Hand-over note: visit to the online toy brand

They want a dancing robot on a balance board: a battery floor toy for children from three. The robot stands on a two-wheeled balance board that rolls and spins about to music, and it must get away from walls by itself. One switch starts everything. The face, both hands and both big wheels light up. One hand is a drill, the other a ray gun, and a child can pose the arms.

They expect 200,000 a year. It is a cheap toy, and cost settles any tie. It travels by parcel post in a thin carton. Their returns are mostly for parts broken on arrival and toys that sit stuck in a corner. Parents fit the cells and do nothing else.

What they asked for:
- At most 125 mm wide, 90 mm deep and 220 mm high with the arms as packed; under 320 g with cells.
- 4.5 V from household cells, no more than 2 W in normal play, 3 hours on a set.
- 0.15 to 0.25 m/s on fresh cells, on wood, tile or laminate.
- Away from a wall within 3 seconds.
- Each arm swings at least 80 degrees and stays where it is put.
- Stands on a 10 degree slope, facing any way.
- Survives a 0.85 m fall on a hard floor, a 20 N sideways pull at the head, and a child leaning on the figure with 10 N while shoving it.
- Meets EN 71 and EN 62115. Cells must be out of reach without a tool, and a reversed cell must do no harm.

The maker is a general toy works: plastics, rubber, pressed and turned metal, wire, sewing, painting, printing and hand assembly, with suppliers nearby for motors, electronics, wood, film and packaging.

---

The toy has to look as if it balances on two big side wheels, but nobody asks it to balance. A real balancer needs two motors, a tilt sensor and a control loop, and it falls over when the cells fade. I make the side wheels fixed lamp domes and let the toy run on small wheels hidden underneath.

**Getting away from a wall**

Two ways are open. One is two motors with a bump sensor and a chip that reverses them. The other is one motor driving a wheel unit that can swivel without end, so that a wall itself turns the wheels elsewhere. The second saves a motor, its driver and the sensor, so it wins on cost.

The motor could ride in the swivelling turret, but endless turning would then need sliding contacts. I keep it in the base and send a vertical spindle down through the turret's hollow pivot. A pinion of 10 teeth on the spindle drives a crown gear of 20 on the axle, and both wheels are fast on that axle. The turret's heading is therefore the spindle's angle less twice the axle's. While the wheels roll, their grip holds the heading. When a wall holds them back, the crown gear walks round the pinion and the turret swings.

The speed sets the ratio. A size 130 motor on about 4 V turns at some 7,000 rpm. Stages of 8:32, 10:40 and 10:20 give 32 to 1, so the axle turns at 219 rpm and an 18 mm tyre runs at 219/60 × π × 18 = 206 mm/s. Without the last stage it would be twice as fast and over the limit.

The torque to swing is less generous. One newton of pull at the tyre is 9 N mm at the axle, so 4.5 N mm at the spindle. The front carries about 1 N of the toy's 2.5 N, less what the wall's push, 37.5 mm up, lifts off over the 46.5 mm wheelbase. On a slippery floor, with friction of 0.6, 1/(1 + 0.6 × 37.5/46.5) = 0.67 N is left. The swing torque is then 0.67 × 0.6 × 4.5 = 1.8 N mm, short of the estimated 2 N mm in the greased pivot. At friction of 1 it is 2.5 N mm, and the motor gives 0.4 × 16 × 0.8 = 5.1 N mm running. The pivot must therefore run freely: 5 mm across in a greased journal 13 mm long, with a nylon washer under the weight.

The gears are moulded acetal, module 0.5, pressed on knurled 2 mm steel shafts; the compound gear runs free on its pin. Spindle and axle have 2.6 mm steps that stop what is pressed on.

**Fitting cells and turret into the depth**

Three hours at about 0.35 A is 1.05 Ah. AAA cells hold about that at best. Three C cells weigh near 200 g and break the mass limit. Three AA cells weigh 69 g and do the job.

Laid front to back, their 60 mm bay and the 35 mm turret housing make 95 mm, over the 90 allowed. Laid crosswise, the bay needs only 44 mm of inside depth. So the turret sits in a round bulge at the front, the cells lie behind it at 18 mm above the floor, and two plain 14 mm idlers run beside the bay, 72 mm apart. The motor lies flat over the bay.

The low cells also keep it upright. I estimate the centre of mass 55 mm up and, at the worst turret angle, about 18 mm inside the nearest tipping line. That is 18 degrees.

Each cell is pressed by a coil spring onto a rigid plus button that lies 0.3 mm behind two cheeks. A plus nub reaches it; the flat end of a reversed cell doesn't. The door hooks in on two tabs and is held by a captive M2.5 screw in a brass insert.

**A figure on two posts**

The feet stand on two hollow posts, 11 mm across and moulded with the deck. They run 7 mm into the soles, with a screw each from below. A 20 N pull at the middle of the helmet acts 120 mm above the deck: 1,200 N mm a post, over a section modulus of about 100 mm³, is 12 MPa. ABS stands about 40. Three ribs under each post spread this into the deck.

At 200,000 a year every shell is injection moulded. Shells and figure are ABS, mostly with 1.5 mm walls. The figure splits front and back, the base at 37.5 mm above the floor. These seams trap domes, lamps, hands and arm pegs, so none of those needs its own screws. The domes stand out furthest and take the falls, so they are clear ABS. Visor, lamps, inserts and hands are SAN, which is clear but more brittle.

Each arm turns on a hollow peg between the body halves. A rubber pad, squeezed by 0.4 mm, holds it where it is set. A lug stops it after 90 degrees of swing, which spares the wires inside.

**Light and wiring**

One 5 mm LED at the back of the head shines through both eyes, which saves a second one and its wires. Each hand has a 3 mm LED, so six 0.7 mm wires rise through the left post and leg. Each dome has a small flasher board. The sound board drives a 28 mm speaker under slots in the deck. Behind the switch come a diode against reversed cells and a 1.1 A resettable fuse; the motor has its own fuse, which holds 0.2 A. Every lead to the sound board ends in a keyed plug, and no wire crosses the turret's pivot.

The bare plus tag ends 2.9 mm under the sound board, ahead of switch and fuses, where a short to a pin could overheat the cells with nothing to break the current. So every pin is cut to 1 mm below the board, and a polypropylene sheet 0.25 mm thick lies under them, clamped by the board's two screws. Where the pins press it down, it still clears the tag by 2.9 - 1 - 0.25 = 1.65 mm.

**Assembly and service**

The gearbox is built first: turret and spindle into the tray, spindle gear pressed on, then motor, compound gear and lid. The axle goes in from below, and the turret's cover closes it. Arms close round their hands, the body round the arms, the helmet round the neck. The figure is screwed to the deck. Gearbox, insulating sheet, boards, lamps and domes drop into the lower shell from above, the plugs go in, and four screws from below close the base. Nineteen screws are one size, 2.3 × 8. Wire loops let the deck lift off for repair.

**Check against the brief**

- Size: met, 110 × 80 × 200 mm as packed. An arm raised forward reaches beyond the base.
- Mass: estimated at 255 g; to be weighed. Even 290 g would pass.
- Speed: 0.21 m/s by calculation; to be tested.
- Power: 4.5 V × 0.35 A = 1.6 W, and about 1.8 W with the tyres slipping. Within the limit in play by calculation; to be tested. With the motor stalled the toy draws about 3 W until the motor's fuse trips.
- Three hours: to be tested; AA cells have capacity in hand.
- Leaving a wall: estimated at about 1 s where the floor grips; to be tested, also in corners and with a dry pivot. Missed on slippery floors, with 1.8 N mm against 2. A bumper 12 mm above the floor would give 2.3 N mm; it isn't in the model yet.
- Spinning to music: missed. In the open it runs straight, and only an obstacle turns it. It needs a device that swings the turret, or the buyer must agree to turns at obstacles alone; that question is open.
- Arms: 90 degrees of swing, met; the hold is to be tested.
- Slope: about 18 degrees estimated; to be tested.
- Head pull and lean: to be tested. The posts see 12 MPa and the turret's pivot about 22 MPa without the notch at its sharp root, and the 7 mm sockets in the feet are short. That notch, and the load on the sockets' walls and screws, must be worked out before release.
- Fall, EN 71 and EN 62115: to be tested. The SAN hands are what I watch; if they crack, they must become clear ABS like the domes.
- Parcel post: not shown. The thin carton has still to be designed, and dropped with the toy in it.
- Reversed cell: the cheeks alone guard against a single one, since the other two still drive 1.5 V forwards through the diode and would charge it. The diode blocks only when two or three are reversed; to be tested with cells of several makes.
- Cells behind a tool: met by the door's screw as assembled; after a fall, to be tested.
- Cost: not costed.

One trade-off remains. The turret's cover clears the floor by only 1.6 mm, so this is no carpet toy. The crown gear's teeth are 0.8 mm long: if a child clamps wheels and turret together, the stalled motor puts 25.6/2.5 = 10 N on one of them, near what acetal bears, until the fuse trips. This stays open: the teeth already run almost to a point at the rim, and the cover leaves no room to lengthen them. The drive needs a clutch that slips at a load shown to be safe by a sum of the stress at their roots.

design.py (build123d, millimetres) builds the pieces and their assembly, and ends with product, the parts list, where each made piece names the folder of its shop programs. Its other words: bodies: what moves as one, the first standing still; joins: how the copies of a body hold; joints: a tree, each at 0 in the pose drawn; holds_by: the pair that keeps a setting, or hand, or load; stops: copies that meet at the end of a range; couples: gears, screws, belts and cables; rolls: how it runs on the floor; cables: drawn only; order: each copy with the way it comes from, and how far; show: about six seconds of the product at work; along: threaded on before the wire is fixed; in_place: wound, tied or threaded where it sits; yearly: how many are made in a year; spec: the ratings, loads, sizes and flows of such a product; turn: leaves its place by turning; drives: what moves each axis. Part 1 of 3:

FILE: design.py
"""Dancing robot on a balance board: a bump-and-go floor toy with lights and music. It faces -y; its left is +x."""
from bisect import bisect
from functools import cache
from math import acos, asin, cos, degrees, hypot, pi, radians, sin, sqrt, tan

from build123d import *


# Mouldings and their screws
WALL, RIB, PLAY = 1.5, 1.2, 0.2
DRAFT, CORE_DRAFT = 1.2, 0.6
SCREW_D, SCREW_LONG, SCREW_SHORT = 2.3, 8, 6  # pan-head tapping screws
PILOT_D, CLEAR_D, HEAD_ROOM_D, BOSS_D, TUBE_D = 1.9, 2.5, 4.9, 5, 7.4
SPIGOT, SEAT = 1, 2.6  # a boss enters its tube by SPIGOT; the screw's head bears SEAT behind the seam
SHAFT_D, SHAFT_CHAMFER, STEP_D = 2, 0.25, 2.6  # steel shafts, and the step that stops what is pressed on them
RUN_D, PRESS_D = 2.1, 1.92  # greased bores of the geared shafts, and bores on a knurl

# Base
SEAM_Z, DECK_Z, BELLY_Z, SKIRT_Z = 37.5, 52, 16.5, 9.5
SIDE_X, FRONT_Y, REAR_Y, CORNER_R, BELLY_R = 41, -36.5, 38.2, 4.5, 4
TURRET_Y, BULGE_R, WELL_R = -24, 17.5, 16
POD_X, POD_R, POD_ANGLE, POD_DEPTH = 22, 7, 45, 10  # the front curls in to the bulge from POD_X
FENDER_R, CHEEK_X, LIP_X, LIP_R = 38.5, 30, 49.5, 33.3
COVE = [(-34.5, 32.2, 2.6, 1.5), (-31.5, 31.1, 0.35, 3.8), (-27, 30.1, 0.05, 5), (-15, 29.85, 0.05, 5), (0, 29.7, 0.05, 5), (15, 29.85, 0.05, 5), (27, 30.1, 0.05, 5),
        (31.5, 31.1, 0.2, 3.8), (34.5, 32.4, 2, 1)]  # (y, x of the cheek, depth under the deck, radius)
INSERT_X, INSERT_W, INSERT_L, INSERT_BED_R, INSERT_TOP_R = 39, 11, 52, 37.7, 39.5
INSERT_PEG_X, INSERT_PEG_Y, INSERT_PEG_D = 36.3, 18, 2.2
DOME_R, DOME_TIP_X, DOME_RING_D = 31.5, 55, 12
DOME_RINGS, DOME_FACETS = (8.4, 12.3, 16.4, 20.7, 25, 29.2), 22
LUG_H, LUG_Y, HOOK_R = 22, 27.7, 32.8  # the dome's two keys, and where their slots begin
SADDLE_Y, SADDLE_X = (0, 9, -9, 18, -18), 44  # ribs under each fender, which bear on the dome's rim
LAMP_X, LAMP_D, LAMP_TIP_Y, COLLAR_D, COLLAR_Y, LAMP_FLUTES = 27, 14.6, -41.5, 17.6, -38.7, 7
POST_X, POST_Y, POST_D = 15.5, -8.5, 11
POST_TOP_Z = 65  # each post runs 7 up into a socket in its foot
JOIST_Z, JOISTS = 45.2, ((POST_X - 4.5, 4), (POST_X, 25), (POST_X + 4.5, REAR_Y))  # ribs under the deck, (x, y of the rear end)
FOOT_SCREW_Y, WIRE_HOLE_Y, POST_HOLE_Y, WIRE_HOLE_D = POST_Y - 1.6, POST_Y + 2.4, POST_Y + 2.5, 3
COLUMN_Y = -26  # a screw column stands behind each front lamp
SHELL_SCREWS = [(LAMP_X, COLUMN_Y), (-LAMP_X, COLUMN_Y), (19, 30.5), (-19, 30.5)]
CRADLE_X, WEB_Z, WEB_LEAD_D = 2.5, 42, 11.4  # two cradles below and a web above back each lamp's flange against its column
WINDOW_W, WINDOW_TOP_Z = 20, 58  # the opening behind each dome
IDLER_X, IDLER_Y = 36, 22.5
IDLER_D, IDLER_W, IDLER_BORE_D, FORK_X = 14, 4.6, 2.2, (33.4, 38.6)
PIN_HOLE_D = 1.97  # an idler pin's shank slides through; the knurl under its head is raised to 2.15 and bites, but isn't drawn

# Cell bay for three IEC LR6 (AA) cells
CELL_D, CELL_L, CELL_PITCH, CELL_Z, BAY_Y = 14.3, 50.3, 14.55, 18.3, 14.75
BAY_W, BAY_END_X, BAY_OUT_X, DOOR_Z, BAY_TOP_Z, ROOF_Z = 43.9, 28.6, 30, 11, 25.7, 27
NUB_H, CELL_WAYS = 1.2, ((-1, 1), (0, -1), (1, 1))  # (row, the end where its plus lies)
CONTACT_T, CONTACT_W, CONTACT_X = 0.4, 10.5, BAY_END_X - 0.15
TAG_W, TAG_TOP_Z, TAG_HOLE_Z, TAG_HOLE_D = 2.4, 29.6, 28.4, 1  # the bare plus tag ends well under the pins of the sound board's supply socket
BARB = 0.13  # the barbs bite deeper than drawn
BUTTON_D, BUTTON_H = 2.7, 1.5  # an emboss meets each plus nub, or centres a spring
BUTTON_X = CONTACT_X - CONTACT_T - BUTTON_H
CHEEKS_X, NUB_WAY, SPRING_WAY = BUTTON_X - 0.3, 6.2, 7.8  # cheeks stand proud of the button, so that a reversed cell misses it
SPRING_D, SPRING_WIRE, SPRING_COILS, SPRING_FREE = 7, 0.6, 2.5, 7.8  # it bears within the flat of 7 on an LR6; 4 N on a cell 49.2 long, 6.4 N on one of 50.5
SPRING_L = CONTACT_X - CONTACT_T + BUTTON_X - CELL_L
DOOR_TABS_Y, DOOR_TAB_W, DOOR_TAB_L, DOOR_EAR_W, DOOR_RIB_H, DOOR_SWING = (BAY_Y - 15.5, BAY_Y + 15.5), 6, 1.9, 8.6, 2.6, 15
DOOR_SCREW_X, DOOR_SCREW_Y = 32.9, 10.8  # as near the middle as the idler allows
DOOR_SCREW_D, DOOR_SCREW_PITCH, DOOR_SCREW_L, DOOR_NECK_D, DOOR_NECK_L, DOOR_HOLE_D = 2.5, 0.45, 6, 1.8, 2.4, 2  # captive: its thread is wider than the door's hole
NUT_D, NUT_L = 3.5, 4  # brass insert

# Drive: 8:32, 10:40 and 10:20 give 32 to 1
MODULE, PRESSURE_ANGLE, SHIFT, BACKLASH = 0.5, 20, 0.3, 0.1
PINION_TEETH, COMPOUND_TEETH, COMPOUND_PINION_TEETH, SPINDLE_TEETH, SPINDLE_PINION_TEETH, CROWN_TEETH = 8, 32, 10, 40, 10, 20
SPUR_CENTRES, COMPOUND_ANGLE = MODULE * (COMPOUND_PINION_TEETH + SPINDLE_TEETH) / 2, 153  # the play in the bores only opens the mesh
COMPOUND_X, COMPOUND_Y = SPUR_CENTRES * cos(radians(COMPOUND_ANGLE)), TURRET_Y + SPUR_CENTRES * sin(radians(COMPOUND_ANGLE))
COMPOUND_TIP, COMPOUND_ROOT, CROWN_TIP, CROWN_ROOT = 1.75, 2.8, 2.15, 3.3  # from a pinion's axis to the tips and roots of the face teeth
CROWN_WEB, CROWN_R, CROWN_HUB_END = 1.2, 5.9, 1.8
WHEEL_D, WHEEL_W, WHEEL_BOSS, RIM_D, TYRE_STRETCH, AXLE_L = 18, 4, 0.5, 14.6, 0.2, 22
AXLE_Z, WHEEL_X = WHEEL_D / 2, CROWN_ROOT + CROWN_WEB + WHEEL_W / 2
BEARING_X = WHEEL_X + WHEEL_W / 2 + WHEEL_BOSS + PLAY  # the face that takes the crown gear's thrust
CAGE_D, CAGE_TOP_Z, COVER_Z, CAGE_SCREW_Y = 30, 20, 1.6, 10
PIVOT_D, PIVOT_TOP_Z, WASHER_T = 5, 33.8, 1
PINION_L, SPINDLE_Z, SPINDLE_L, SPINDLE_GEAR_Z, SPINDLE_HUB_L = 5, 13.3, 29.5, 34.2, 4.6
GEAR_PIN_Z, GEAR_PIN_L = 29.4, 14
MOTOR_D, MOTOR_FLATS, MOTOR_L, MOTOR_CAP, MOTOR_SHAFT_L, MOTOR_BOSS_D, MOTOR_BOSS_H = 20.1, 15.1, 25, 5, 9, 6.1, 1.6  # size 130
MOTOR_TAG_X, MOTOR_TAG_L = 6.6, 3
TRAY_Z, TRAY_FOOT_H, MOTOR_NOSE = ROOF_Z + WALL, 6, 6.1  # the motor's shaft ends flush with its pinion, MOTOR_NOSE from the gear pin
MOTOR_Y, MOTOR_Z, LID_Z = COMPOUND_Y + MOTOR_NOSE + MOTOR_SHAFT_L, TRAY_Z + MOTOR_FLATS / 2, TRAY_Z + MOTOR_FLATS
LID_SCREWS, TRAY_SCREWS = [(2.4, 5), (-25, -18)], [(16.5, -10.6), (-27, -10.6)]

# Electrics
SWITCH_SCREW_D, SWITCH_HOLE_D, SWITCH_PILOT_D = 2, 2.2, 1.65
SWITCH_X, SWITCH_Y, SWITCH_Z, SWITCH_HOLES, SWITCH_TRAVEL, SWITCH_LEVER, SWITCH_PINS = 27.5, -17.5, 24, 15, 3, 9, 3
SPEAKER_D, SPEAKER_Y, SPEAKER_Z, SPEAKER_PAD_X, SPEAKER_PAD_Y = 28, 16.5, DECK_Z - WALL - 0.5, 8.9, 1.35
BOARD_X, BOARD_Y, BOARD_Z, BOARD_W, BOARD_L, BOARD_T = 19.5, 9.7, 32.5, 26, 33, 1.2
BOARD_HOLES = [(0, -13), (0, 13)]
SHEET_T = 0.25  # an insulating sheet under the board keeps its pins, which are cut to 1, off the bare plus tag
SOCKETS = {"supply": (9.8, -10.7), "motor": (-10.7, 12), "speaker": (-10.7, 5.5), "left dome": (9.8, 4), "right dome": (9.8, 11)}  # the middle of each row of pins
FIGURE_SOCKET, FIGURE_PINS = (-10.7, -6), 6
PIN_PITCH, SOCKET_W, SOCKET_H, SOCKET_OFFSET, MATED_H, PLUG_GRIP = 1.5, 3.5, 4.5, 0.45, 5.7, 0.04  # JST ZH
PAD_PITCH = 2.54
LIGHT_X, LIGHT_W, LIGHT_LOW, LIGHT_HIGH, LIGHT_T, LIGHT_EAR, LIGHT_PADS_Y = 36, 20, -7.5, 20, 1, 3, 6  # the dome boards
POWER_WIRE_D, LED_WIRE_D, WIRE_BEND, LED_LEGS, TIE_W, TIE_Z = 1, 0.7, 4, 2.5, 2.5, POST_TOP_Z + WALL + 0.1  # a wire bends on WIRE_BEND diameters

# Figure. A row is (z, x from, x to, depth in front, depth behind, fullness).
SOLE_Z, NECK_Z = 58, 149
TORSO = [(99, -18.3, 18.3, 15, 11, 2.9), (103, -17.3, 17.3, 16, 11.5, 2.6), (108, -15.7, 15.7, 16.7, 11.5, 2.4),
         (113, -15.2, 15.2, 17, 11.5, 2.4), (119, -17.7, 17.7, 19, 12.5, 2.9), (127, -20.6, 20.6, 21, 14.5, 4), (134, -20.9, 20.9, 21.3, 15, 4.4),
         (141, -20.9, 20.9, 19.3, 14.5, 3.8), (146, -20.2, 20.2, 16.5, 13, 3.2), (NECK_Z, -18, 18, 13.5, 11, 2.8)]
LEG = [(64, 4.4, 26.6, 13, 16.5, 2.5), (73, 4.4, 26.6, 12.7, 17, 2.3), (78, 4.8, 26.3, 12, 16.5, 2.2), (83, 5.4, 25, 11.7, 14, 2.2),
       (88, 6, 23.3, 12, 9.5, 2.3), (92, 5.5, 21.8, 12.4, 8.5, 2.3), (99, 3.5, 17.3, 11, 8, 2.2), (103.5, 3, 14.5, 9.5, 7.5, 2.2)]
CROTCH, CROTCH_DEPTH = (11, 95.5), {-1: 12.5, 1: 8.5}  # its width and lowest point
FOOT = [(SOLE_Z, 7, 24, 20.5, 12.5, 2.4), (60, 5.5, 25.5, 22.5, 14.5, 2.4), (64, 5.1, 25.9, 23, 15.3, 2.3), (68, 5.3, 25.7, 21, 15, 2.3),
        (72, 5.8, 25.2, 16, 14.5, 2.2), (75, 7, 24, 10, 14, 2.2), (78, 8, 23, 6.5, 13, 2.2)]
SOCKET_TOP_Z, TOE_POCKET = POST_TOP_Z + WALL, (7, 3.6, -17.2)  # the pocket's width, length and y
WAIST_LINE = [(10.5, 117.2), (20, 118.7)]
GREAVE_Z, GREAVE_SLOPE = 67.5, 27  # the shin's lower edge climbs over the instep
BELT_Z, BELT_H, RELIEF, CHEST_Y, BUCKLE_Y, BADGE_Z = 110, 5, 0.8, -23, -19.8, 133.3
BREASTPLATE = [(0, 116), (10, 118), (17, 123.5), (25, 129), (25, 147.4), (17, 147.4), (9.5, 139), (0, 139)]
SHIELD = [(0, 117.6), (8.8, 122), (14.3, 135.5), (10.8, 141.6), (0, 141.6)]
BADGE = [(7.2, 139.9), (9.4, 139.9), (11.9, 136), (10.9, BADGE_Z), (7.3, 127), (6, 127)]
CHEVRON = [(0, 119.5), (7.3, 122.4), (7.3, 123), (0, 123)]
BUCKLE = [(0, 103.3), (4.7, 107.3), (4.7, 114.3), (0, 114.3)]
HIP_PLATE = [(7.2, 106.4), (8, 100.5), (12.8, 100.5), (15.2, 106.4)]
KNEE_PAD = [(11.5, 89.5), (16.3, 89.5), (16.8, 92), (13, 98.2), (10, 98.2), (10.2, 92)]
KNEE_Y, ANKLE_Z, ANKLE_D = -13.7, 69, 15
NECK_W, NECK_L, NECK_EAR = 16, 14, 2.5
BODY_SCREWS = [(0, 127), (POST_X + 2, 78), (-POST_X - 2, 78)]
HEAD_Z, HEAD_R, HEAD_L, CHIN_Z, CREST_H = 171.8, 27, 30.5, 149.5, 1.2
VISOR = [(0, 155.8), (9, 156.2), (15.5, 157.6), (18.4, 160.2), (19, 166), (19.4, 174), (18.8, 182.9), (10.7, 183.5), (0, 175.3)]
BROW = [(0, 176), (10.5, 184.1), (16.5, 183.7), (15, 186.3), (10, 186.8), (0, 178.6)]
CREST = [(0, 179.8), (5.5, 187), (8.5, 202), (0, 202)]
FIN, FIN_Y = [(0, 180), (3, 186), (3.3, 199.7), (0, 199.7)], -29.9
EYE_X, EYE_Z, EYE_R, EAR_D, EAR_Z, EAR_X = 10.5, 168.5, 5.6, 20, 170, 28.7
LASH_R, LASHES, CHEEK_LINE = EYE_R + 1.5, ((20, 72), (105, 155)), [(15.6, 164.9), (18.3, 165.9)]  # on the visor: two arcs over each eye, from and to in degrees
STUDS, STUD_R, STUD_H = [(21.1, 161.2), (21.8, 165.9), (22.2, 171.5)], 3, 0.35  # the middles of their balls
BROW_VENT = [(7.5, 191), (9.9, 192.1)]
HEAD_SCREWS, VISOR_PEGS, FACE_LED_Y = [(17, 177), (-17, 177)], [(9, 159.5), (-9, 159.5)], 14
SHOULDER_X, SHOULDER_Z, SHOULDER_R, PAD_X, ARM_SWING, ARM_RANGE = 31, 141, 10.6, 22, 22, 45
CUFF_X, CUFF_Z, ARM_SPLAY, UPPER_ARM_R, FOREARM_L = 7.5, -33.7, 5, 7, 24
PEG_D, PEG_BORE_D, PEG_FLANGE_D, PEG_FLANGE_T, PEG_IN_X = 9, 4.4, 11.4, 2.4, 18
LUG_W, STOP_R, STOP_AT, ARM_SCREW_UP = 6, 9, 7.6, 15
BRAKE_W, BRAKE_H, BRAKE_T, BRAKE_SQUEEZE = 2.6, 4, 2.2, 0.4  # a rubber pad rubs on each peg
FOREARM_R, CUFF_R, WRIST_R = {1: 12.2, -1: 11.3}, {1: 11.2, -1: 9.6}, {1: 8.6, -1: 7.1}  # left (gun) and right (drill)
LINE_W, LINE_DEPTH = 0.6, 0.35  # panel lines
SHOULDER_LINE, INNER_LINE = [(6.7, 5.1), (9.4, 2.9)], [(-7.4, 4.8), (-7.4, 14.5)]  # (outward, up) from the shoulder's middle and from the cuff's mouth
OUTER_LINE = {1: [(10.2, 11.1), (11.1, 5.2)], -1: [(9.3, 11.1), (9.9, 5.2)]}
ELBOW_PAD = [(-6.2, 17), (-3.8, 17), (-3.8, 19.8), (-5.6, 19.8)]
DRILL_L, DRILL_RIBS, GUN_L, GUN_TILT = 24.5, 6, 21, 7

UP, DOWN, FORE, AFT, LEFT = Vector(0, 0, 1), Vector(0, 0, -1), Vector(0, -1, 0), Vector(0, 1, 0), Vector(1, 0, 0)
BASED = (Align.CENTER, Align.CENTER, Align.MIN)
CUT, KEEP = Mode.SUBTRACT, Mode.INTERSECT
SIDES = (1, -1)


def slope(angle):
    return tan(radians(angle))


def facing(at, way):
    """A work plane at a point; its x is the product's x, or y where it faces along x."""
    return Plane(at, x_dir=AFT if abs(way.X) > 0.5 else LEFT, z_dir=way)


def boss(places, way, d, length, mode=Mode.ADD, draft=CORE_DRAFT):
    """Round features, d across at each place, that narrow along way (or widen, with a negative draft)."""
    with Locations(*[facing(at, way) for at in places]):
        if draft:
            Cone(d / 2, d / 2 - length * slope(draft), length, align=BASED, mode=mode)
        else:
            Cylinder(d / 2, length, align=BASED, mode=mode)


def drafted(outline, planes, length, mode=Mode.ADD, draft=CORE_DRAFT):
    """A sketch, extruded with draft from each of the planes."""
    solids = [Solid.extrude(face, UP * length) for face in outline.faces()]
    if draft:
        solids = [solid.draft(solid.faces().sort_by(Axis.Z)[1:-1], Plane.XY, draft) for solid in solids]
    add([plane * solid for plane in planes for solid in solids], mode=mode)


def rib(places, way, width, height, length, mode=Mode.ADD, draft=CORE_DRAFT, radius=0):
    """Rectangular features that narrow along way."""
    with BuildSketch(mode=Mode.PRIVATE) as outline:
        RectangleRounded(width, height, radius) if radius else Rectangle(width, height)
    drafted(outline.sketch, [facing(at, way) for at in places], length, mode, draft)


def outline_of(*loops, radius=0):
    """A sketch of polygons with rounded corners."""
    with BuildSketch(mode=Mode.PRIVATE) as outline:
        for points in loops:
            turn = sum(a[0] * b[1] - a[1] * b[0] for a, b in zip(points, [*points[1:], points[0]]))
            Polygon(*points[::1 if turn > 0 else -1], align=None)
        if radius:
            fillet(outline.vertices(), radius)
    return outline.sketch


def flipped(points):
    return [(-x, z) for x, z in points]


def symmetric(half):
    """The whole of an outline whose right half is given."""
    whole = half + flipped([p for p in half[::-1] if p[0]])
    return [p for a, p, b in zip(whole[-1:] + whole, whole, whole[1:] + whole) if not a[1] == p[1] == b[1]]


def strokes(*lines, width=LINE_W):
    """A sketch of straight lines with round ends."""
    with BuildSketch(mode=Mode.PRIVATE) as outline:
        for a, b in lines:
            SlotCenterPoint((Vector(a) + Vector(b)) / 2, b, width)
    return outline.sketch


def turned(points, plane=Plane.XZ, mode=Mode.ADD):
    """A profile of (radius, height), revolved about the plane's y axis."""
    revolve(plane * outline_of(points).face(), Axis(plane.origin, plane.y_dir), mode=mode)


def pilots(places, way, depth, d=PILOT_D):
    """Blind holes for the tapping screws, with a lead-in."""
    boss(places, way, d, depth, CUT)
    boss(places, way, d + 0.5, 0.4, CUT, 40)


def screw_seats(places, way, length):
    """Bores a tube whose mouth is at the seam: socket for the boss, clearance hole and the screw's well."""
    boss([Vector(at) - way * PLAY for at in places], way, BOSS_D + PLAY, SPIGOT + PLAY, CUT)
    boss(places, way, CLEAR_D, SEAT, CUT, 0)
    boss([Vector(at) + way * SEAT for at in places], way, HEAD_ROOM_D, length, CUT, -CORE_DRAFT)


# ---------------------------------------------------------------- figure

def flowing(rows, column, z):
    """A size between the rows, on a curve that never overshoots them."""
    heights, values = [row[0] for row in rows], [row[column] for row in rows]
    rates = [(b - a) / (q - p) for a, b, p, q in zip(values, values[1:], heights, heights[1:])]
    slopes = [rates[0], *(2 * p * q / (p + q) if p * q > 0 else 0 for p, q in zip(rates, rates[1:])), rates[-1]]
    k = min(max(bisect(heights, z) - 1, 0), len(rates) - 1)
    step = heights[k + 1] - heights[k]
    t = (z - heights[k]) / step
    return ((1 + 2 * t) * values[k] + t * step * slopes[k]) * (1 - t) ** 2 + ((3 - 2 * t) * values[k + 1] + (t - 1) * step * slopes[k + 1]) * t * t


def half_section(z, x0, x1, y0, y1, fullness, tilt):
    """Half a level outline, from its widest line at y0 out to y1, with draft at its sides. Fullness 2 is an ellipse, 4 nearly square."""
    middle, half, depth, handle = (x0 + x1) / 2, (x1 - x0) / 2, y1 - y0, (8 * 0.5 ** (1 / fullness) - 4) / 3
    lean = slope(DRAFT) * abs(depth) * handle
    poles = [(half, 0), (half - lean, handle), ((half - lean) * handle, 1), (0, 1)]
    quarters = [[Vector(middle + s * u, y0 + depth * v, z + tilt * abs(depth) * v) for u, v in poles][::s] for s in SIDES]
    return Wire([*(Edge.make_bezier(*quarter) for quarter in quarters), Edge.make_line(quarters[1][-1], quarters[0][0])])


@cache
def limb(name, side, inset=0.0):
    """The front (-1) or back (1) half of the torso, the left leg or the left foot, inset from its skin. An inset half reaches past the seam."""
    rows = {"torso": TORSO, "leg": LEG, "foot": FOOT}[name]
    low, high, past = rows[0][0] + abs(inset), rows[-1][0] - abs(inset), max(inset, 0) / 3
    sections, count = [], round((high - low) / 6) + 5
    for k in range(count + 1):
        z, sizes = low + (high - low) * k / count, []
        for column, inward in ((1, 1), (2, -1), (3 if side < 0 else 4, -1)):
            rate = (flowing(rows, column, z + 1) - flowing(rows, column, z - 1)) / 2
            sizes.append(flowing(rows, column, z) + inward * inset * hypot(1, rate))
        sections.append(half_section(z, sizes[0], sizes[1], -side * past, side * sizes[2], flowing(rows, 5, z), slope(DRAFT) * (1 - 2 * k / count)))
    return Solid.make_loft(sections)


def seam_plane(y, side):
    """A plane for outlines in (x, z), facing out of the front or the back half; the back's is seen from behind."""
    return Plane((0, y, 0), x_dir=LEFT * -side, z_dir=AFT * side)


@cache
def body_form(side, inset=0.0):
    """Half of the torso with both legs; each shin overhangs its foot."""
    climb = radians(GREAVE_SLOPE if side < 0 else -2 * DRAFT)
    greave = Plane((0, 0, GREAVE_Z + inset), z_dir=(0, sin(climb), cos(climb)))
    with BuildPart(mode=Mode.PRIVATE) as form:
        add(limb("leg", side, inset).split(greave, Keep.TOP))
        add(limb("foot", side, inset).split(greave, Keep.BOTTOM))
        mirror(about=Plane.YZ)
        add(limb("torso", side, inset))
        wide, low, past = CROTCH[0] / 2 - inset, CROTCH[1] + inset, inset / 3
        crotch = outline_of(symmetric([(wide - 2.6, low), (wide + 1.4, low + 5.6), (0, low + 5.6)]))
        drafted(crotch, [seam_plane(-side * past, side)], CROTCH_DEPTH[side] - inset + past, draft=DRAFT)
    return form.part


def sole_holes(mode):
    """In each sole: the post's socket with its lead-in, the screw's pilot and a pocket that cores the toe; in the left one a hole for the wires."""
    seats, (wide, long, y) = [(s * POST_X, POST_Y, POST_TOP_Z) for s in SIDES], TOE_POCKET
    boss(seats, DOWN, POST_D + PLAY / 2, POST_TOP_Z - SOLE_Z + 1, mode, -CORE_DRAFT)
    boss([(x, POST_Y, SOLE_Z + 0.7) for x, _, _ in seats], DOWN, POST_D, 1.6, mode, -25)
    boss([(x, FOOT_SCREW_Y, z) for x, _, z in seats], UP, PILOT_D, SCREW_LONG - 0.8, mode)
    rib([(x, y, SOLE_Z - 1) for x, _, _ in seats], UP, wide, long, POST_TOP_Z - SOLE_Z + 0.5, mode, radius=1.6)
    boss([(POST_X, WIRE_HOLE_Y, POST_TOP_Z)], UP, WIRE_HOLE_D, 3, mode, 0)


def body_half(side):
    out, seam = AFT * side, seam_plane(0, side)
    screws = [(x, 0, z) for x, z in BODY_SCREWS]
    with BuildPart(mode=Mode.PRIVATE) as body:
        add(body_form(side))
        with BuildPart():  # belt, hip plates and breastplate stand proud of the skin
            belt = [(-20, BELT_Z - BELT_H / 2), (20, BELT_Z - BELT_H / 2), (20, BELT_Z + BELT_H / 2), (-20, BELT_Z + BELT_H / 2)]
            drafted(outline_of(belt, symmetric(BREASTPLATE), *([HIP_PLATE, flipped(HIP_PLATE)] if side < 0 else [])), [seam_plane(-side, side)], 30, draft=0)
            add(limb("torso", side, -RELIEF), mode=KEEP)
        if side < 0:
            drafted(outline_of(symmetric(SHIELD), radius=1.5), [seam_plane(CHEST_Y + 5, side)], 5, draft=6)
            core = [(4 * cos(radians(a)), BADGE_Z + 3.4 * sin(radians(a))) for a in range(0, 360, 60)]
            upper, lower = [(3.2, 136.8), (4.9, BADGE_Z + 0.4), (11, BADGE_Z + 0.4), *BADGE[2::-1]], [(3.2, 129.8), BADGE[5], BADGE[4], (10.7, BADGE_Z - 0.4), (4.9, BADGE_Z - 0.4)]
            facets = [core, upper, lower, flipped(upper), flipped(lower), symmetric([(2.4, 137.1), (6, BADGE[0][1])]), symmetric([(4.9, BADGE[5][1]), (2.4, 129.5)])]
            drafted(outline_of(*facets, symmetric(CHEVRON)), [seam_plane(CHEST_Y, side)], 0.35, draft=0)  # armour facets, in relief
            drafted(outline_of(symmetric(BUCKLE), radius=0.8), [seam_plane(BUCKLE_Y + 3.6, side)], 3.6, draft=4)
            drafted(outline_of(symmetric([(0, 106), (2.8, 108.2), (2.8, 111.5), (0, 111.5)])), [seam_plane(BUCKLE_Y, side)], 0.35, draft=0)
            drafted(outline_of(KNEE_PAD, flipped(KNEE_PAD), radius=1), [seam_plane(KNEE_Y + 5, side)], 5, draft=8)
            with BuildPart(mode=CUT):  # toe cap vents and the line under the ribs
                rib([(s * POST_X + dx, -25, 67.5) for s in SIDES for dx in (-2.5, 2.5)], AFT, 1.1, 2.8, 9, draft=0, radius=0.4)
                drafted(strokes(WAIST_LINE, flipped(WAIST_LINE)), [seam_plane(-3, side)], 20, draft=0)
                add(body_form(side, LINE_DEPTH), mode=CUT)
        with BuildPart():  # shoulder pads and ankle discs, halved by the seam; the discs are slightly coned
            for s in SIDES:
                boss([(s * (PAD_X - 3), 0, SHOULDER_Z)], LEFT * s, 14.4, 3, draft=15)
                for x, way in ((LEG[0][1] + 1.3, -s), (LEG[0][2] - 1.3, s)):
                    turned([(0, 0), (ANKLE_D / 2 + 0.7, 0), (ANKLE_D / 2 - 0.7, 1.9), (0, 2.4)], Plane((s * x, 0, ANKLE_Z), x_dir=-out, z_dir=(-out).cross(LEFT * way)))
            split(bisect_by=seam)
        ear_z = CHIN_Z + WALL + PLAY / 2
        neck = [(NECK_W / 2, NECK_Z - 1), (NECK_W / 2, ear_z), (NECK_W / 2 + NECK_EAR, ear_z), (NECK_W / 2 + NECK_EAR, ear_z + 1.6), (0, ear_z + 1.6)]
        drafted(outline_of(symmetric(neck)), [seam], NECK_L / 2)  # the helmet closes under its ears
        with BuildPart(mode=CUT):  # the room inside, less its bosses and ribs
            add(body_form(side, WALL))
            if side < 0:
                drafted(offset(outline_of(symmetric(SHIELD), radius=3), -2.4, mode=Mode.PRIVATE), [seam_plane(CHEST_Y + 9, side)], 9 - WALL, draft=DRAFT)
            boss([Vector(at) - out for at in screws], out, BOSS_D if side < 0 else TUBE_D, 26, CUT, -CORE_DRAFT)
            rib([(s * (PEG_IN_X + 2.5), side * 19, SHOULDER_Z) for s in SIDES], -out, 5.4, 16, 20, CUT)  # shoulder bearings
            lean = radians(ARM_RANGE - side * ARM_SWING)
            stop_y, stop_z = STOP_AT * sin(lean) + LUG_W / 2 * cos(lean), SHOULDER_Z - STOP_AT * cos(lean) + LUG_W / 2 * sin(lean)
            rib([(s * (PEG_IN_X - 0.4), side * (stop_y + 18), stop_z + 1.42) for s in SIDES], -out, 5, 3.2, 18, CUT)  # arm stops
            if side < 0:
                rib([(s * POST_X, -28, SOLE_Z + 1.4) for s in SIDES], AFT, 15.6, 2.4, 29, CUT)  # sole pads
                with BuildPart(mode=CUT):  # the posts' sockets, tied to the toes
                    with BuildSketch(Plane.XY.offset(SOLE_Z)):
                        with Locations(*[(s * POST_X, POST_Y - 10) for s in SIDES]):
                            SlotCenterToCenter(20, POST_D + 3.8, rotation=90)
                    extrude(amount=10)
                    rib([(s * POST_X, -28, SOCKET_TOP_Z - 3.7) for s in SIDES], AFT, POST_D + 3.6, 7.8, 28 + POST_Y + POST_D / 2 + 1.6, KEEP)
                rib([(s * POST_X, -28, SOCKET_TOP_Z + 2.9) for s in SIDES], AFT, 4.6, 8, 28 + FOOT_SCREW_Y + 2.05, CUT)  # bars for the foot screws
        rib([(0, -side, NECK_Z + 1)], out, NECK_W - 2 * WALL, 10, NECK_L / 2 + 1 - WALL, CUT)
        boss([(-PAD_X - 1, 0, SHOULDER_Z)], LEFT, PEG_D + PLAY, 2 * PAD_X + 2, CUT, 0)  # bearings of the arms' pegs
        if side < 0:
            rib([(s * (PEG_IN_X + BRAKE_W / 2 - 0.1), 0, SHOULDER_Z) for s in SIDES], FORE, BRAKE_W + 0.6, BRAKE_H + 0.3, PEG_D / 2 + BRAKE_T - BRAKE_SQUEEZE, CUT)  # pockets of the pads
            boss(screws, AFT, BOSS_D, SPIGOT, draft=6)
            chest, *shins = [Vector(at) + AFT * SPIGOT for at in screws]
            pilots([chest], FORE, 15)
            pilots(shins, FORE, 12)
            sole_holes(CUT)
        else:
            screw_seats(screws, AFT, 20)
    return body.part


def make_body_front():
    return body_half(-1)


def make_body_back():
    return body_half(1)


@cache
def skull(inset=0.0):
    """The helmet's egg, inset from its skin."""
    with BuildPart(mode=Mode.PRIVATE) as egg:
        with BuildSketch(Plane((0, 0, HEAD_Z), x_dir=AFT, z_dir=-LEFT)):
            Ellipse(HEAD_L - inset, HEAD_R - inset)
            split(bisect_by=Plane.XZ, keep=Keep.BOTTOM)
        revolve(axis=Axis((0, 0, HEAD_Z), AFT))
    return egg.part


def skull_y(x, z, inset=0.0):
    return -(HEAD_L - inset) * sqrt(1 - (hypot(x, z - HEAD_Z) / (HEAD_R - inset)) ** 2)


def chin_plane(side, lift=0.0):
    return Plane((0, 0, CHIN_Z + lift), z_dir=(0, -side * slope(CORE_DRAFT), 1))


def visor_outline(grown=0.0):
    with BuildSketch(mode=Mode.PRIVATE) as outline:
        with BuildLine():
            ThreePointArc(flipped(VISOR)[2], VISOR[0], VISOR[2])
            Polyline(*VISOR[2:4])
            ThreePointArc(VISOR[3], (19.3, 170), VISOR[6])
            Polyline(*VISOR[6:], *flipped(VISOR)[7:5:-1])
            ThreePointArc(flipped(VISOR)[6], (-19.3, 170), flipped(VISOR)[3])
            Polyline(*flipped(VISOR)[3:1:-1])
        make_face()
        fillet([v for v in outline.vertices() if abs(v.X) > 15], 1.8)
        if grown:
            offset(amount=grown)
    return outline.sketch


def eye_arcs(inner, outer):
    with BuildSketch(mode=Mode.PRIVATE) as arcs:
        with Locations(*[(s * EYE_X, EYE_Z) for s in SIDES]):
            Circle(outer)
            Circle(inner, mode=CUT)
        with Locations((0, EYE_Z - 6.5)):
            Rectangle(50, 10, mode=CUT)
    return arcs.sketch


def visor_lines():
    with BuildSketch(mode=Mode.PRIVATE) as lines:
        for start, end in LASHES:
            SlotArc(Edge.make_circle(LASH_R, Plane((EYE_X, EYE_Z, 0)), start, end), LINE_W - 0.1)
        add(strokes(CHEEK_LINE))
        mirror(about=Plane.YZ)
    return lines.sketch


def helmet_half(side):
    out, seam, clear = AFT * side, seam_plane(0, side), seam_plane(side * 5, side)
    screws = [(x, 0, z) for x, z in HEAD_SCREWS]
    with BuildPart(mode=Mode.PRIVATE) as helmet:
        add(skull())
        with BuildPart():  # the crest runs over the crown
            drafted(outline_of(symmetric(CREST if side < 0 else [(0, 184), (6, 186), *CREST[2:]])), [seam_plane(-side, side)], 35)
            add(skull(-CREST_H), mode=KEEP)
        for s in SIDES:  # ear discs
            turned([(0, HEAD_R - 3.2), (EAR_D / 2 + 0.8, HEAD_R - 3.2), (EAR_D / 2 - 0.4, HEAD_R - 0.2), (EAR_D / 2 - 1.4, HEAD_R + 0.5), (4.5, EAR_X - 0.25), (0, EAR_X)],
                   Plane((0, 0, EAR_Z), x_dir=-out, z_dir=(-out).cross(LEFT * s)))
        if side < 0:
            with BuildPart():  # V brow
                drafted(outline_of(symmetric(BROW)), [clear], 30, draft=0)
                add(skull(-RELIEF), mode=KEEP)
            with BuildPart():  # fin
                drafted(outline_of(symmetric(FIN), radius=1), [seam_plane(-2, side)], -FIN_Y - 2, draft=DRAFT)
                with BuildSketch(Plane.XY.offset(HEAD_Z), mode=Mode.PRIVATE) as prow:
                    Polygon(*symmetric([(0.8, FIN_Y - 0.1), (4, FIN_Y + 3.5), (4, 0)]), align=None)
                extrude(Plane.XY.offset(HEAD_Z) * prow.sketch_local, 30, mode=KEEP)
            with Locations(*[(s * x, skull_y(x, z, STUD_R - STUD_H), z) for x, z in STUDS for s in SIDES]):  # three studs round each ear
                Sphere(STUD_R, rotation=(90, 0, 180))
            with BuildPart(mode=CUT):  # two vents on the forehead
                drafted(strokes(BROW_VENT, flipped(BROW_VENT), width=1.2), [clear], 30, draft=0)
                add(skull(2 * LINE_DEPTH - 0.1), mode=CUT)
            with BuildPart(mode=CUT):  # the face lies sunk behind the visor
                drafted(visor_outline(), [clear], 30, draft=0)
                add(skull(WALL), mode=CUT)
        split(bisect_by=seam)
        split(bisect_by=chin_plane(side))
        with BuildPart(mode=CUT):  # the room inside
            add(skull(WALL + 0.05))
            if side < 0:
                with BuildPart(mode=CUT):
                    drafted(visor_outline(1.2), [seam_plane(-13, side)], 20, draft=0)
                    add(skull(WALL + 1.35), mode=CUT)
                rib([(0, -1, 192.2)], FORE, 3.5, 9.6, -FIN_Y - 3, draft=DRAFT, radius=0.6)
            else:
                boss([(0, FACE_LED_Y - 1.2, EYE_Z)], AFT, 8, 18, CUT, -CORE_DRAFT)  # the face lamp's tube; from here its beam takes in both eyes
            split(bisect_by=chin_plane(side, WALL))
            boss([Vector(at) - out for at in screws], out, BOSS_D if side < 0 else TUBE_D, 30, CUT, -CORE_DRAFT)
        rib([(0, -side, CHIN_Z + 0.5)], out, NECK_W + PLAY, 3.6, NECK_L / 2 + 1 + PLAY / 2, CUT)
        if side < 0:
            drafted(eye_arcs(EYE_R - 2.6, EYE_R - 0.6), [clear], 30, CUT, 0)  # the eyes let the light out
            boss([(x, -15, z) for x, z in VISOR_PEGS], FORE, INSERT_PEG_D + 0.1, 15, CUT, 0)
            boss(screws, AFT, BOSS_D, SPIGOT, draft=6)
            pilots([(x, SPIGOT, z) for x, z in HEAD_SCREWS], FORE, 15)
        else:
            screw_seats(screws, AFT, 30)
            boss([(0, FACE_LED_Y - 1.3, EYE_Z)], AFT, 5.9, 1.3, CUT, 0)  # seat of the lamp's flange, room for its legs and a slot for its wires
            boss([(0, FACE_LED_Y, EYE_Z)], AFT, 5, 14.3, CUT)
            rib([(0, FACE_LED_Y - 2, EYE_Z - 3)], AFT, 3.8, 5, 13, CUT)
    return helmet.part


def make_helmet_front():
    return helmet_half(-1)


def make_helmet_back():
    return helmet_half(1)


def make_visor():
    front = seam_plane(-5, -1)
    with BuildPart() as visor:
        add(skull(0.15))
        with BuildPart():  # eye rings, the arcs over them and the cheek lines
            drafted(eye_arcs(EYE_R - 0.2, EYE_R + 0.6), [front], 30, draft=0)
            drafted(visor_lines(), [front], 30, draft=0)
            add(skull(-0.2), mode=KEEP)
        drafted(visor_outline(-0.15), [front], 30, KEEP, 0)
        add(skull(WALL - 0.05), mode=CUT)
        for x, z in VISOR_PEGS:
            boss([(x, skull_y(x, z, 0.95), z)], AFT, INSERT_PEG_D, 4.4)
    return visor.part


def cuff_place(hand):
    """The middle of the cuff's mouth in its arm's frame, with z up the forearm."""
    return Location((hand * CUFF_X, 0, CUFF_Z), (0, -hand * ARM_SPLAY, 0))


def arm_form(hand, inset=0.0):
    """Shoulder ball, upper arm and forearm about the middle of the shoulder, inset from the skin."""
    cuff, mouth = Plane(cuff_place(hand)), CUFF_R[hand] - inset
    with BuildPart(mode=Mode.PRIVATE) as arm:
        Sphere(SHOULDER_R - inset, rotation=(90, 0, 90 + 90 * hand))
        split(bisect_by=Plane((hand * (PAD_X + PLAY - SHOULDER_X + inset), 0, 0), z_dir=LEFT * hand))
        with Locations(Location((hand * 1.2, 0, -3), (0, 180 - hand * 16, 0))):
            Cylinder(UPPER_ARM_R - inset, 17, align=BASED)
        with BuildSketch(Plane(cuff.origin, x_dir=cuff.x_dir, z_dir=-cuff.y_dir)):
            with BuildLine():
                Polyline((0, FOREARM_L - inset), (0, inset - 0.4), (mouth - 0.4, inset), (mouth, inset + 0.5))
                Spline((mouth, inset + 0.5), (FOREARM_R[hand] - inset, 9), (FOREARM_R[hand] - 2 - inset * 0.85, 17.5 - inset * 0.5), (2, FOREARM_L - inset))
                Line((2, FOREARM_L - inset), (0, FOREARM_L - inset))
            make_face()
        revolve(axis=Axis(cuff.origin, cuff.z_dir))
    return arm.part


def arm_screw(hand):
    return (cuff_place(hand) * Pos(0, 0, ARM_SCREW_UP)).position


def arm_half(hand, side):
    out, cuff = AFT * side, cuff_place(hand)
    lengthwise = Plane(Plane(cuff).origin, x_dir=Plane(cuff).x_dir, z_dir=-Plane(cuff).y_dir)
    peg_x, flange_x = hand * (PAD_X + PLAY - SHOULDER_X + 0.5), hand * (PEG_IN_X - PLAY - SHOULDER_X)
    with BuildPart(mode=Mode.PRIVATE) as arm:
        add(arm_form(hand))
        groove = CUFF_R[hand] + (FOREARM_R[hand] - CUFF_R[hand]) * 0.6
        turned([(groove - 0.3, 3.6), (groove + 1, 2.6), (groove + 1, 4.6)], lengthwise, CUT)  # cuff line
        if side < 0:
            outward = (lambda points: points) if hand > 0 else flipped
            with BuildPart(mode=CUT):  # panel lines on shoulder and forearm
                drafted(strokes(outward(SHOULDER_LINE)), [seam_plane(0, side)], 15, draft=0)
                drafted(strokes(outward(INNER_LINE), outward(OUTER_LINE[hand])), [lengthwise], 15, draft=0)
                add(arm_form(hand, LINE_DEPTH), mode=CUT)
            with BuildPart():  # pad inside the elbow
                drafted(outline_of(outward(ELBOW_PAD), radius=0.4), [lengthwise], 15, draft=0)
                add(arm_form(hand, -LINE_DEPTH), mode=KEEP)
        boss([(peg_x, 0, 0)], LEFT * -hand, PEG_D, abs(flange_x - peg_x), draft=0)  # peg, flange and stop lug
        boss([(flange_x, 0, 0)], LEFT * -hand, PEG_FLANGE_D, PEG_FLANGE_T, draft=0)
        with Locations((flange_x - hand * PEG_FLANGE_T / 2, 0, -STOP_R / 2)):
            Box(PEG_FLANGE_T, LUG_W, STOP_R)
        with BuildPart(mode=CUT):  # the room inside
            add(arm_form(hand, WALL))
            boss([arm_screw(hand) - out], out, BOSS_D if side < 0 else TUBE_D, 15, CUT, -CORE_DRAFT)
            for up, width, length in ((3.65, 30, 14), (6.1, 3.2, 12.6)):  # a bulkhead and a finger hold the lamp's flange
                with BuildSketch(mode=Mode.PRIVATE) as web:
                    Rectangle(width, RIB + 0.2)
                drafted(web.sketch, [Plane((cuff * Pos(0, side * 13, up)).position, x_dir=lengthwise.x_dir, z_dir=-out)], length, CUT)
        boss([(flange_x - hand * 3, 0, 0)], LEFT * hand, PEG_BORE_D, 11, CUT, 0)  # wire way
        turned([(0, -1), (WRIST_R[hand] + 0.1, -1), (WRIST_R[hand] + 0.1, WALL), (WRIST_R[hand] + 0.8, WALL), (WRIST_R[hand] + 0.8, 2.9), (1.55, 2.9), (1.55, 4.6), (0, 4.6)], lengthwise, CUT)
        with Locations(cuff * Pos(hand * (WRIST_R[hand] - 0.3), 0, 0.5)):  # notch for the hand's key
            Box(2, 2.2, 2.6, mode=CUT)
        split(bisect_by=seam_plane(0, side))
        if side < 0:
            boss([arm_screw(hand)], AFT, BOSS_D, SPIGOT, draft=6)
            pilots([arm_screw(hand) + AFT * SPIGOT], FORE, 8.5)
        else:
            screw_seats([arm_screw(hand)], AFT, 14)
    return arm.part


def make_left_arm_front():
    return arm_half(1, -1)


def make_left_arm_back():
    return arm_half(1, 1)


def make_right_arm_front():
    return arm_half(-1, -1)


def make_right_arm_back():
    return arm_half(-1, 1)


def make_friction_pad():
    with BuildPart() as block:
        rib([(0, 0, 0)], UP, BRAKE_W, BRAKE_H, BRAKE_T, radius=0.3)
    return block.part


WRIST_Z = (WALL + 0.1, WALL + 1.3)  # a hand's flange, between the cuff's end and the bulkhead


def wrist(hand):
    boss([(0, 0, WRIST_Z[1])], DOWN, 2 * WRIST_R[hand] + 1.4, WRIST_Z[1] - WRIST_Z[0], draft=0)
    rib([(hand * (WRIST_R[hand] - 0.2), 0, WRIST_Z[0])], DOWN, 1.6, 2, 1.2)


def make_drill_hand():
    r, ring = WRIST_R[-1], -12.5
    with BuildPart() as drill:
        for inset, mode in ((0, Mode.ADD), (1.3, CUT)):
            with BuildSketch(Plane.XZ):
                with BuildLine():
                    Polyline((0.5, inset - DRILL_L), (0, inset - DRILL_L), (0, WRIST_Z[1]), (r - inset, WRIST_Z[1]), (r - inset - 0.75, ring))
                    Polyline((r - inset - 0.75, ring), (r - inset - 1.15, ring - 0.3))
                    ThreePointArc((r - inset - 1.15, ring - 0.3), (4.6 - inset, -18 + inset / 3), (2 - inset * 0.8, inset * 0.7 - DRILL_L + 1.1))
                    RadiusArc((2 - inset * 0.8, inset * 0.7 - DRILL_L + 1.1), (0.5, inset - DRILL_L), 2.1 - inset)
                make_face()
            revolve(axis=Axis.Z, mode=mode)
            if not inset:
                wrist(-1)
        with PolarLocations(r + 0.25, DRILL_RIBS, 30):  # flutes
            with Locations((0, 0, ring - 1)):
                Cone(1.45, 0.95, -ring - 0.2, align=BASED, mode=CUT)
    return drill.part


def gun_seat():
    """The cuff's frame in the gun's: the gun points further forward than its forearm."""
    return Pos(0, 0, sum(WRIST_Z) / 2) * Rot(GUN_TILT, 0, 0) * Pos(0, 0, -sum(WRIST_Z) / 2)


def make_gun_hand():
    r, top = WRIST_R[1] - 0.2, WRIST_Z[1] + 2
    with BuildPart() as gun:
        boss([(0, 0, top)], DOWN, 2 * r, top + 3, draft=CORE_DRAFT)
        split(bisect_by=Plane(gun_seat()).offset(WRIST_Z[1] - 0.3), keep=Keep.BOTTOM)
        with Locations(gun_seat()):
            wrist(1)
        rib([(0, 0, -2)], DOWN, 12.2, 15.8, 9, draft=7, radius=4.6)  # receiver
        rib([(0, -4.2, -2)], DOWN, 8, 7.6, GUN_L - 4, draft=DRAFT, radius=2.4)  # barrel
        rib([(0, -0.6, -10)], DOWN, 7, 6.5, 8, draft=2, radius=1)  # magazine
        boss([(0, -5.4, 2.5 - GUN_L)], DOWN, 3.6, 2.5, draft=8)  # muzzle
        rib([(s * 5.2, y, -2.5) for s in SIDES for y in (-2.2, 0.6, 3.4)], DOWN, 2, 1.4, 7, draft=3)  # cooling ribs
        rib([(0, 6.9, -2.5)], DOWN, 3, 2.2, 7.5, draft=4)
        with BuildPart(mode=CUT):  # cored from the wrist
            boss([(0, 0, top)], DOWN, 2 * r - 2.7, top + 1.6)
            rib([(0, 0, -1)], DOWN, 9.6, 13.2, 8.6, draft=7, radius=3.3)
            rib([(0, -4, -1)], DOWN, 5.2, 4.8, GUN_L - 4.4, draft=DRAFT, radius=1.4)
            rib([(0, -1, -9)], DOWN, 4.3, 4.5, 7.6, draft=2, radius=0.6)
    return gun.part


# ---------------------------------------------------------------- base

def base_plan(inset=0.0, corner=CORNER_R):
    """The base's outline at the seam, without the bulge."""
    side, front, pod = SIDE_X - inset, FRONT_Y + inset, POD_X - (POD_R - inset) * slope(POD_ANGLE / 2)
    with BuildSketch(mode=Mode.PRIVATE) as plan:
        add(outline_of(symmetric([(pod - POD_DEPTH / slope(POD_ANGLE), front + POD_DEPTH), (pod, front), (side, front), (side, REAR_Y - inset)])))
        fillet([v for v in plan.vertices() if abs(v.X) < POD_X], POD_R - inset)
        if corner:
            fillet([v for v in plan.vertices() if abs(v.X) > side - 0.1], corner - inset)
    return plan.sketch


def tub(inset=0.0, bottom=BELLY_Z, radius=BELLY_R):
    """The lower shell's body under the seam, inset from its skin."""
    with BuildPart(mode=Mode.PRIVATE) as form:
        drafted(base_plan(inset).mirror(Plane.XZ), [facing((0, 0, SEAM_Z), DOWN)], SEAM_Z - bottom - inset)
        if radius:
            fillet(form.edges().group_by(Axis.Z)[0], radius - inset)
    return form.part


def seam_openings(way):
    """What the two shells close round: the front lamps and the domes' keys."""
    boss([(s * LAMP_X, COLLAR_Y - 1, SEAM_Z) for s in SIDES], AFT, LAMP_D + PLAY, FRONT_Y + WALL - COLLAR_Y + 1.4, CUT, 0)
    boss([(s * LAMP_X, FRONT_Y + WALL + 0.2, SEAM_Z) for s in SIDES], AFT, COLLAR_D - 0.6, 1.4, CUT, 0)
    add(key_slots(way), mode=CUT)


def key_slots(way):
    places = [Vector(s * (SIDE_X - WALL / 2), t * (LUG_Y + 2.4), SEAM_Z) - way for s in SIDES for t in SIDES]
    with BuildPart(mode=Mode.PRIVATE) as slots:
        rib(places, way, WALL + 1.2, 5.2, (LUG_H + PLAY) / 2 + 1)
        boss([(-LIP_X, 0, SEAM_Z)], LEFT, 2 * (DOME_R + PLAY), 2 * LIP_X, KEEP, 0)
    return slots.part


def lamp_collars(way):
    with BuildPart(mode=Mode.PRIVATE) as collars:
        boss([(s * LAMP_X, FRONT_Y + 3, SEAM_Z) for s in SIDES], FORE, COLLAR_D + 0.4, FRONT_Y + 3 - COLLAR_Y, draft=2)
        chamfer(collars.edges().group_by(Axis.Y)[0], 0.4)
        split(bisect_by=facing((0, 0, SEAM_Z), way))
    return collars.part


def light_ribs(way, length, mode):
    """Two ribs behind each dome, whose notches take the ears of its board."""
    places = [(s * (LIGHT_X + 1.2), t * (LIGHT_W / 2 + 1.4), SEAM_Z) for s in SIDES for t in SIDES]
    rib([Vector(at) + way * length for at in places], -way, 7.6, RIB + 2 * length * slope(CORE_DRAFT), length, mode)


def light_notches():
    with Locations(*[(s * (LIGHT_X - LIGHT_T / 2), 0, SEAM_Z) for s in SIDES]):
        Box(LIGHT_T + PLAY, LIGHT_W + 2 * LIGHT_EAR + 1, 2 * LIGHT_EAR + PLAY, mode=CUT)


def contact_seats():
    """(end, y, width) of the four contacts: the bridges join two cells, the others end in a tag."""
    return [(s, BAY_Y - s * CELL_PITCH, CONTACT_W) for s in SIDES] + [(s, BAY_Y + s * CELL_PITCH / 2, CONTACT_W + CELL_PITCH) for s in SIDES]

def make_lower_base():
    floor_z, bay_h, bay_front = BELLY_Z + WALL, BAY_TOP_Z - DOOR_Z, BAY_Y - BAY_W / 2 - 1.4
    with BuildPart() as shell:
        add(tub())
        with BuildPart():  # the cell bay and the discs behind the domes hang under the belly
            rib([(0, bay_front + 25, floor_z + 3)], DOWN, 2 * BAY_OUT_X + 0.3, 50.3, floor_z + 3 - SKIRT_Z)
            with BuildPart():
                rib([(s * (SIDE_X + 0.3), 0, floor_z + 3) for s in SIDES], DOWN, 4, 2 * DOME_R, floor_z)
                boss([(-SIDE_X - 5, 0, SEAM_Z)], LEFT, 2 * DOME_R - 1, 2 * SIDE_X + 10, KEEP, 0)
            add(tub(bottom=2, radius=0), mode=KEEP)
        with BuildPart() as bulge:  # skirt round the turret
            boss([(0, TURRET_Y, SEAM_Z)], DOWN, 2 * BULGE_R, SEAM_Z - SKIRT_Z)
            fillet(bulge.edges().group_by(Axis.Z)[0], 0.8)
        add(lamp_collars(DOWN))
        cheek = outline_of(symmetric([(3.6, 3.6), (6.4, floor_z + 1.5), (0, floor_z + 1.5)]), radius=2)
        with BuildPart():  # forks of the idlers
            for s in SIDES:
                drafted(cheek, [Plane((s * IDLER_X - 8, IDLER_Y, 0), x_dir=AFT, z_dir=LEFT)], 16, draft=0)
            rib([(s * x, IDLER_Y, floor_z + 1.5) for s in SIDES for x in (FORK_X[0] - 0.85, FORK_X[1] + 0.85)], DOWN, 1.8, 16, floor_z - 1.5, KEEP)
        rib([(-BAY_OUT_X - 1.35, y, floor_z) for y in DOOR_TABS_Y], DOWN, 4, DOOR_TAB_W + 3.2, floor_z - SKIRT_Z + 1.4)  # keepers of the door's tabs
        boss([(DOOR_SCREW_X, DOOR_SCREW_Y, DOOR_Z)], UP, 2 * NUT_D, floor_z - DOOR_Z, draft=-CORE_DRAFT)
        with BuildPart(mode=CUT):  # the room inside, less the bay, bosses and ribs
            add(tub(WALL))
            rib([(0, bay_front + 25, BELLY_Z)], UP, 2 * BAY_OUT_X + 0.1, 50, ROOF_Z - BELLY_Z, CUT)
            boss([(0, TURRET_Y, CAGE_TOP_Z + 1)], DOWN, 2 * WELL_R + 2, 5, CUT, -CORE_DRAFT)
            boss([(x, y, SEAM_Z) for x, y in SHELL_SCREWS], DOWN, TUBE_D, SEAM_Z - BELLY_Z, CUT, -CORE_DRAFT)
            boss([(x, y, ROOF_Z) for x, y in TRAY_SCREWS], DOWN, BOSS_D, ROOF_Z - BELLY_Z, CUT, -CORE_DRAFT)
            boss([(SWITCH_X + s * SWITCH_HOLES / 2, SWITCH_Y, SWITCH_Z) for s in SIDES], DOWN, BOSS_D, 7, CUT, -CORE_DRAFT)
            boss([(BOARD_X + x, BOARD_Y + y, BOARD_Z - SHEET_T) for x, y in BOARD_HOLES], DOWN, BOSS_D, 7, CUT, -CORE_DRAFT)
            light_ribs(DOWN, SEAM_Z - BELLY_Z, CUT)
            cradles = [(s * LAMP_X + t * CRADLE_X, (FRONT_Y + COLUMN_Y) / 2, BELLY_Z) for s in SIDES for t in SIDES]
            rib(cradles, UP, RIB + 0.4, COLUMN_Y - FRONT_Y, SEAM_Z - BELLY_Z - 3, CUT)  # cradles of the lamps' flanges
        with Locations(*[(s * LAMP_X, FRONT_Y + WALL + 0.9, SEAM_Z) for s in SIDES]):
            Box(LAMP_D, 1.4, COLLAR_D - 0.8, mode=CUT)
        boss([(0, TURRET_Y, SEAM_Z)], DOWN, 2 * WELL_R, SEAM_Z, CUT)
        with BuildPart(mode=CUT):  # the bay, open from below
            rib([(0, BAY_Y, SKIRT_Z - 1)], UP, 2 * CHEEKS_X, BAY_W + 0.05, BAY_TOP_Z - SKIRT_Z + 1)
            rib([(0, BAY_Y + s * CELL_PITCH / 2, BAY_TOP_Z) for s in SIDES], DOWN, 40, RIB + 0.1, 4, CUT)
            for s, y, width in contact_seats():  # each plate's edges wedge in two grooves
                rib([(s * (BAY_END_X - 0.35), y, DOOR_Z - 0.5)], UP, 0.7, width + 0.4, bay_h + 0.5)
                rib([(s * (BAY_END_X - 0.63), y, DOOR_Z - 0.5)], UP, 1.4, width - 2, bay_h + 0.5)
            for end, width in ((1, NUB_WAY), (-1, SPRING_WAY)):
                rib([(end * s * (BAY_END_X - 1.8), BAY_Y + row * CELL_PITCH, DOOR_Z - 0.5) for row, s in CELL_WAYS], UP, 2.6, width, bay_h + 0.5)
            rebate = DOOR_Z - SKIRT_Z + 2  # the door lies flush in a rim all round, with notches for its ear and tabs
            rib([(0, BAY_Y, SKIRT_Z - 2)], UP, 2 * BAY_END_X + 0.4, BAY_W + 0.07, rebate)
            rib([(BAY_OUT_X, DOOR_SCREW_Y, SKIRT_Z - 2)], UP, 4, DOOR_EAR_W + 0.5, rebate)
            rib([(0.9 - BAY_OUT_X, y, SKIRT_Z - 2) for y in DOOR_TABS_Y], UP, 2.3, DOOR_TAB_W + 0.5, rebate)
            rib([(s * (BAY_END_X - 0.65), BAY_Y - s * CELL_PITCH, BAY_TOP_Z - 0.5) for s in SIDES], UP, 1.06, TAG_W + 0.6, 2.5, draft=0)
        rib([(-BAY_OUT_X - 1.17, y, floor_z + 0.5) for y in DOOR_TABS_Y], DOWN, 2.2, DOOR_TAB_W + 0.6, floor_z + 0.5 - SKIRT_Z, CUT)
        boss([(DOOR_SCREW_X, DOOR_SCREW_Y, DOOR_Z)], UP, NUT_D, NUT_L + 1.5, CUT, 0)
        pilots([(x, y, ROOF_Z) for x, y in TRAY_SCREWS], DOWN, ROOF_Z - floor_z)
        pilots([(SWITCH_X + s * SWITCH_HOLES / 2, SWITCH_Y, SWITCH_Z) for s in SIDES], DOWN, SWITCH_Z - floor_z + 0.3, SWITCH_PILOT_D)
        pilots([(BOARD_X + x, BOARD_Y + y, BOARD_Z - SHEET_T) for x, y in BOARD_HOLES], DOWN, BOARD_Z - SHEET_T - ROOF_Z)
        rib([(SWITCH_X, SWITCH_Y, floor_z + 1)], DOWN, SWITCH_TRAVEL + 4, 4, 3, CUT)  # slot for the switch's lever
        screw_seats([(x, y, SEAM_Z) for x, y in SHELL_SCREWS], DOWN, SEAM_Z - SEAT - BELLY_Z + 0.5)
        for s in SIDES:
            boss([(s * (FORK_X[1] + 3), IDLER_Y, IDLER_D / 2)], LEFT * -s, PIN_HOLE_D, FORK_X[1] - FORK_X[0] + 5, CUT, 0)
        boss([(s * (SIDE_X - WALL / 2) - 1.3, 0, SEAM_Z) for s in SIDES], LEFT, WINDOW_W, 2.6, CUT, 0)
        seam_openings(DOWN)
        light_notches()
    return shell.part


def fender(inset=0.0):
    """The left fender's hump, with its lip; inset, the room under it."""
    r, cheek = FENDER_R - inset * 4 / 3, CHEEK_X + inset
    with BuildPart(mode=Mode.PRIVATE) as hump:
        with BuildSketch(Plane.XY.offset(SEAM_Z)):
            with BuildLine():
                Polyline((LIP_X - inset * 0.9, LIP_R + 0.9 - inset * 0.4), (LIP_X - inset * 0.9, 0), (cheek - 0.9, 0), (cheek, r - 4.4 + inset))
                ThreePointArc((cheek, r - 4.4 + inset), (cheek + 1.1 - inset * 0.3, r - 1.6 + inset * 0.3), (CHEEK_X + 4, r - 0.25))
                ThreePointArc((CHEEK_X + 4, r - 0.25), (INSERT_X - 0.5, r), (LIP_X - 5.5, r - 0.4))
                ThreePointArc((LIP_X - 5.5, r - 0.4), (LIP_X - 2.2 - inset * 0.45, r - 1.7 + inset * 0.35), (LIP_X - inset * 0.9, LIP_R + 0.9 - inset * 0.4))
            make_face()
        revolve(axis=Axis((0, 0, SEAM_Z), LEFT), revolution_arc=180)
    return hump.part


def deck(inset=0.0):
    """The deck with the bulge over the turret, inset from its skin."""
    top, r = DECK_Z - inset, BULGE_R - inset
    with BuildPart(mode=Mode.PRIVATE) as form:
        drafted(base_plan(inset, 0), [facing((0, 0, SEAM_Z), UP)], top - SEAM_Z, draft=DRAFT)
        fillet([e for e in form.edges().group_by(Axis.Z)[-1] if e.center().Y < TURRET_Y], 6 - inset)
        with BuildSketch(Plane.YZ) as side:
            Polygon((FRONT_Y - 1, SEAM_Z), (REAR_Y - inset, SEAM_Z), (REAR_Y - inset - 2.6, top), (FRONT_Y - 1, top), align=None)
            fillet(side.vertices().group_by(Axis.Y)[-1].sort_by(Axis.X)[-1], 4.5 - inset)
        extrude(amount=CHEEK_X + 3, both=True, mode=KEEP)
        with BuildSketch(Plane((0, TURRET_Y, 0), x_dir=AFT, z_dir=LEFT)) as nose:
            Polygon((0, SEAM_Z), (r, SEAM_Z), (r - 0.25, 46.5 - inset * 0.4), (r - 5.2 + inset * 0.6, top - 0.04), (0, top - 0.04), align=None)
            fillet([v for v in nose.vertices() if v.X > 1 and v.Y > SEAM_Z + 1], 3 - inset)
        revolve(axis=Axis((0, TURRET_Y, 0), UP))
    return form.part


def cove():
    """The blend from the deck up into the left fender's cheek; it runs out over the deck's front and rear edges."""
    sections = []
    for y, x, sunk, r in COVE:
        floor = DECK_Z - sunk
        toe, top = Vector(x - r, y, floor), Vector(x, y, floor + r)
        middle = Vector(x - r + r * sqrt(0.5), y, floor + r - r * sqrt(0.5))
        buried = Wire.make_polygon([top, top + Vector(0.8, 0, -0.4), (x + 0.8, y, floor - 0.8), toe + DOWN * 0.8, toe], close=False)
        sections.append(Wire([Edge.make_three_point_arc(toe, middle, top), *buried.edges()]))
    return Solid.make_loft(sections)


def insert_plan(grown=0.0):
    with BuildSketch(mode=Mode.PRIVATE) as plan:
        RectangleRounded(INSERT_W + 2 * grown, INSERT_L + 2 * grown, 2.4 + grown)
    return plan.sketch
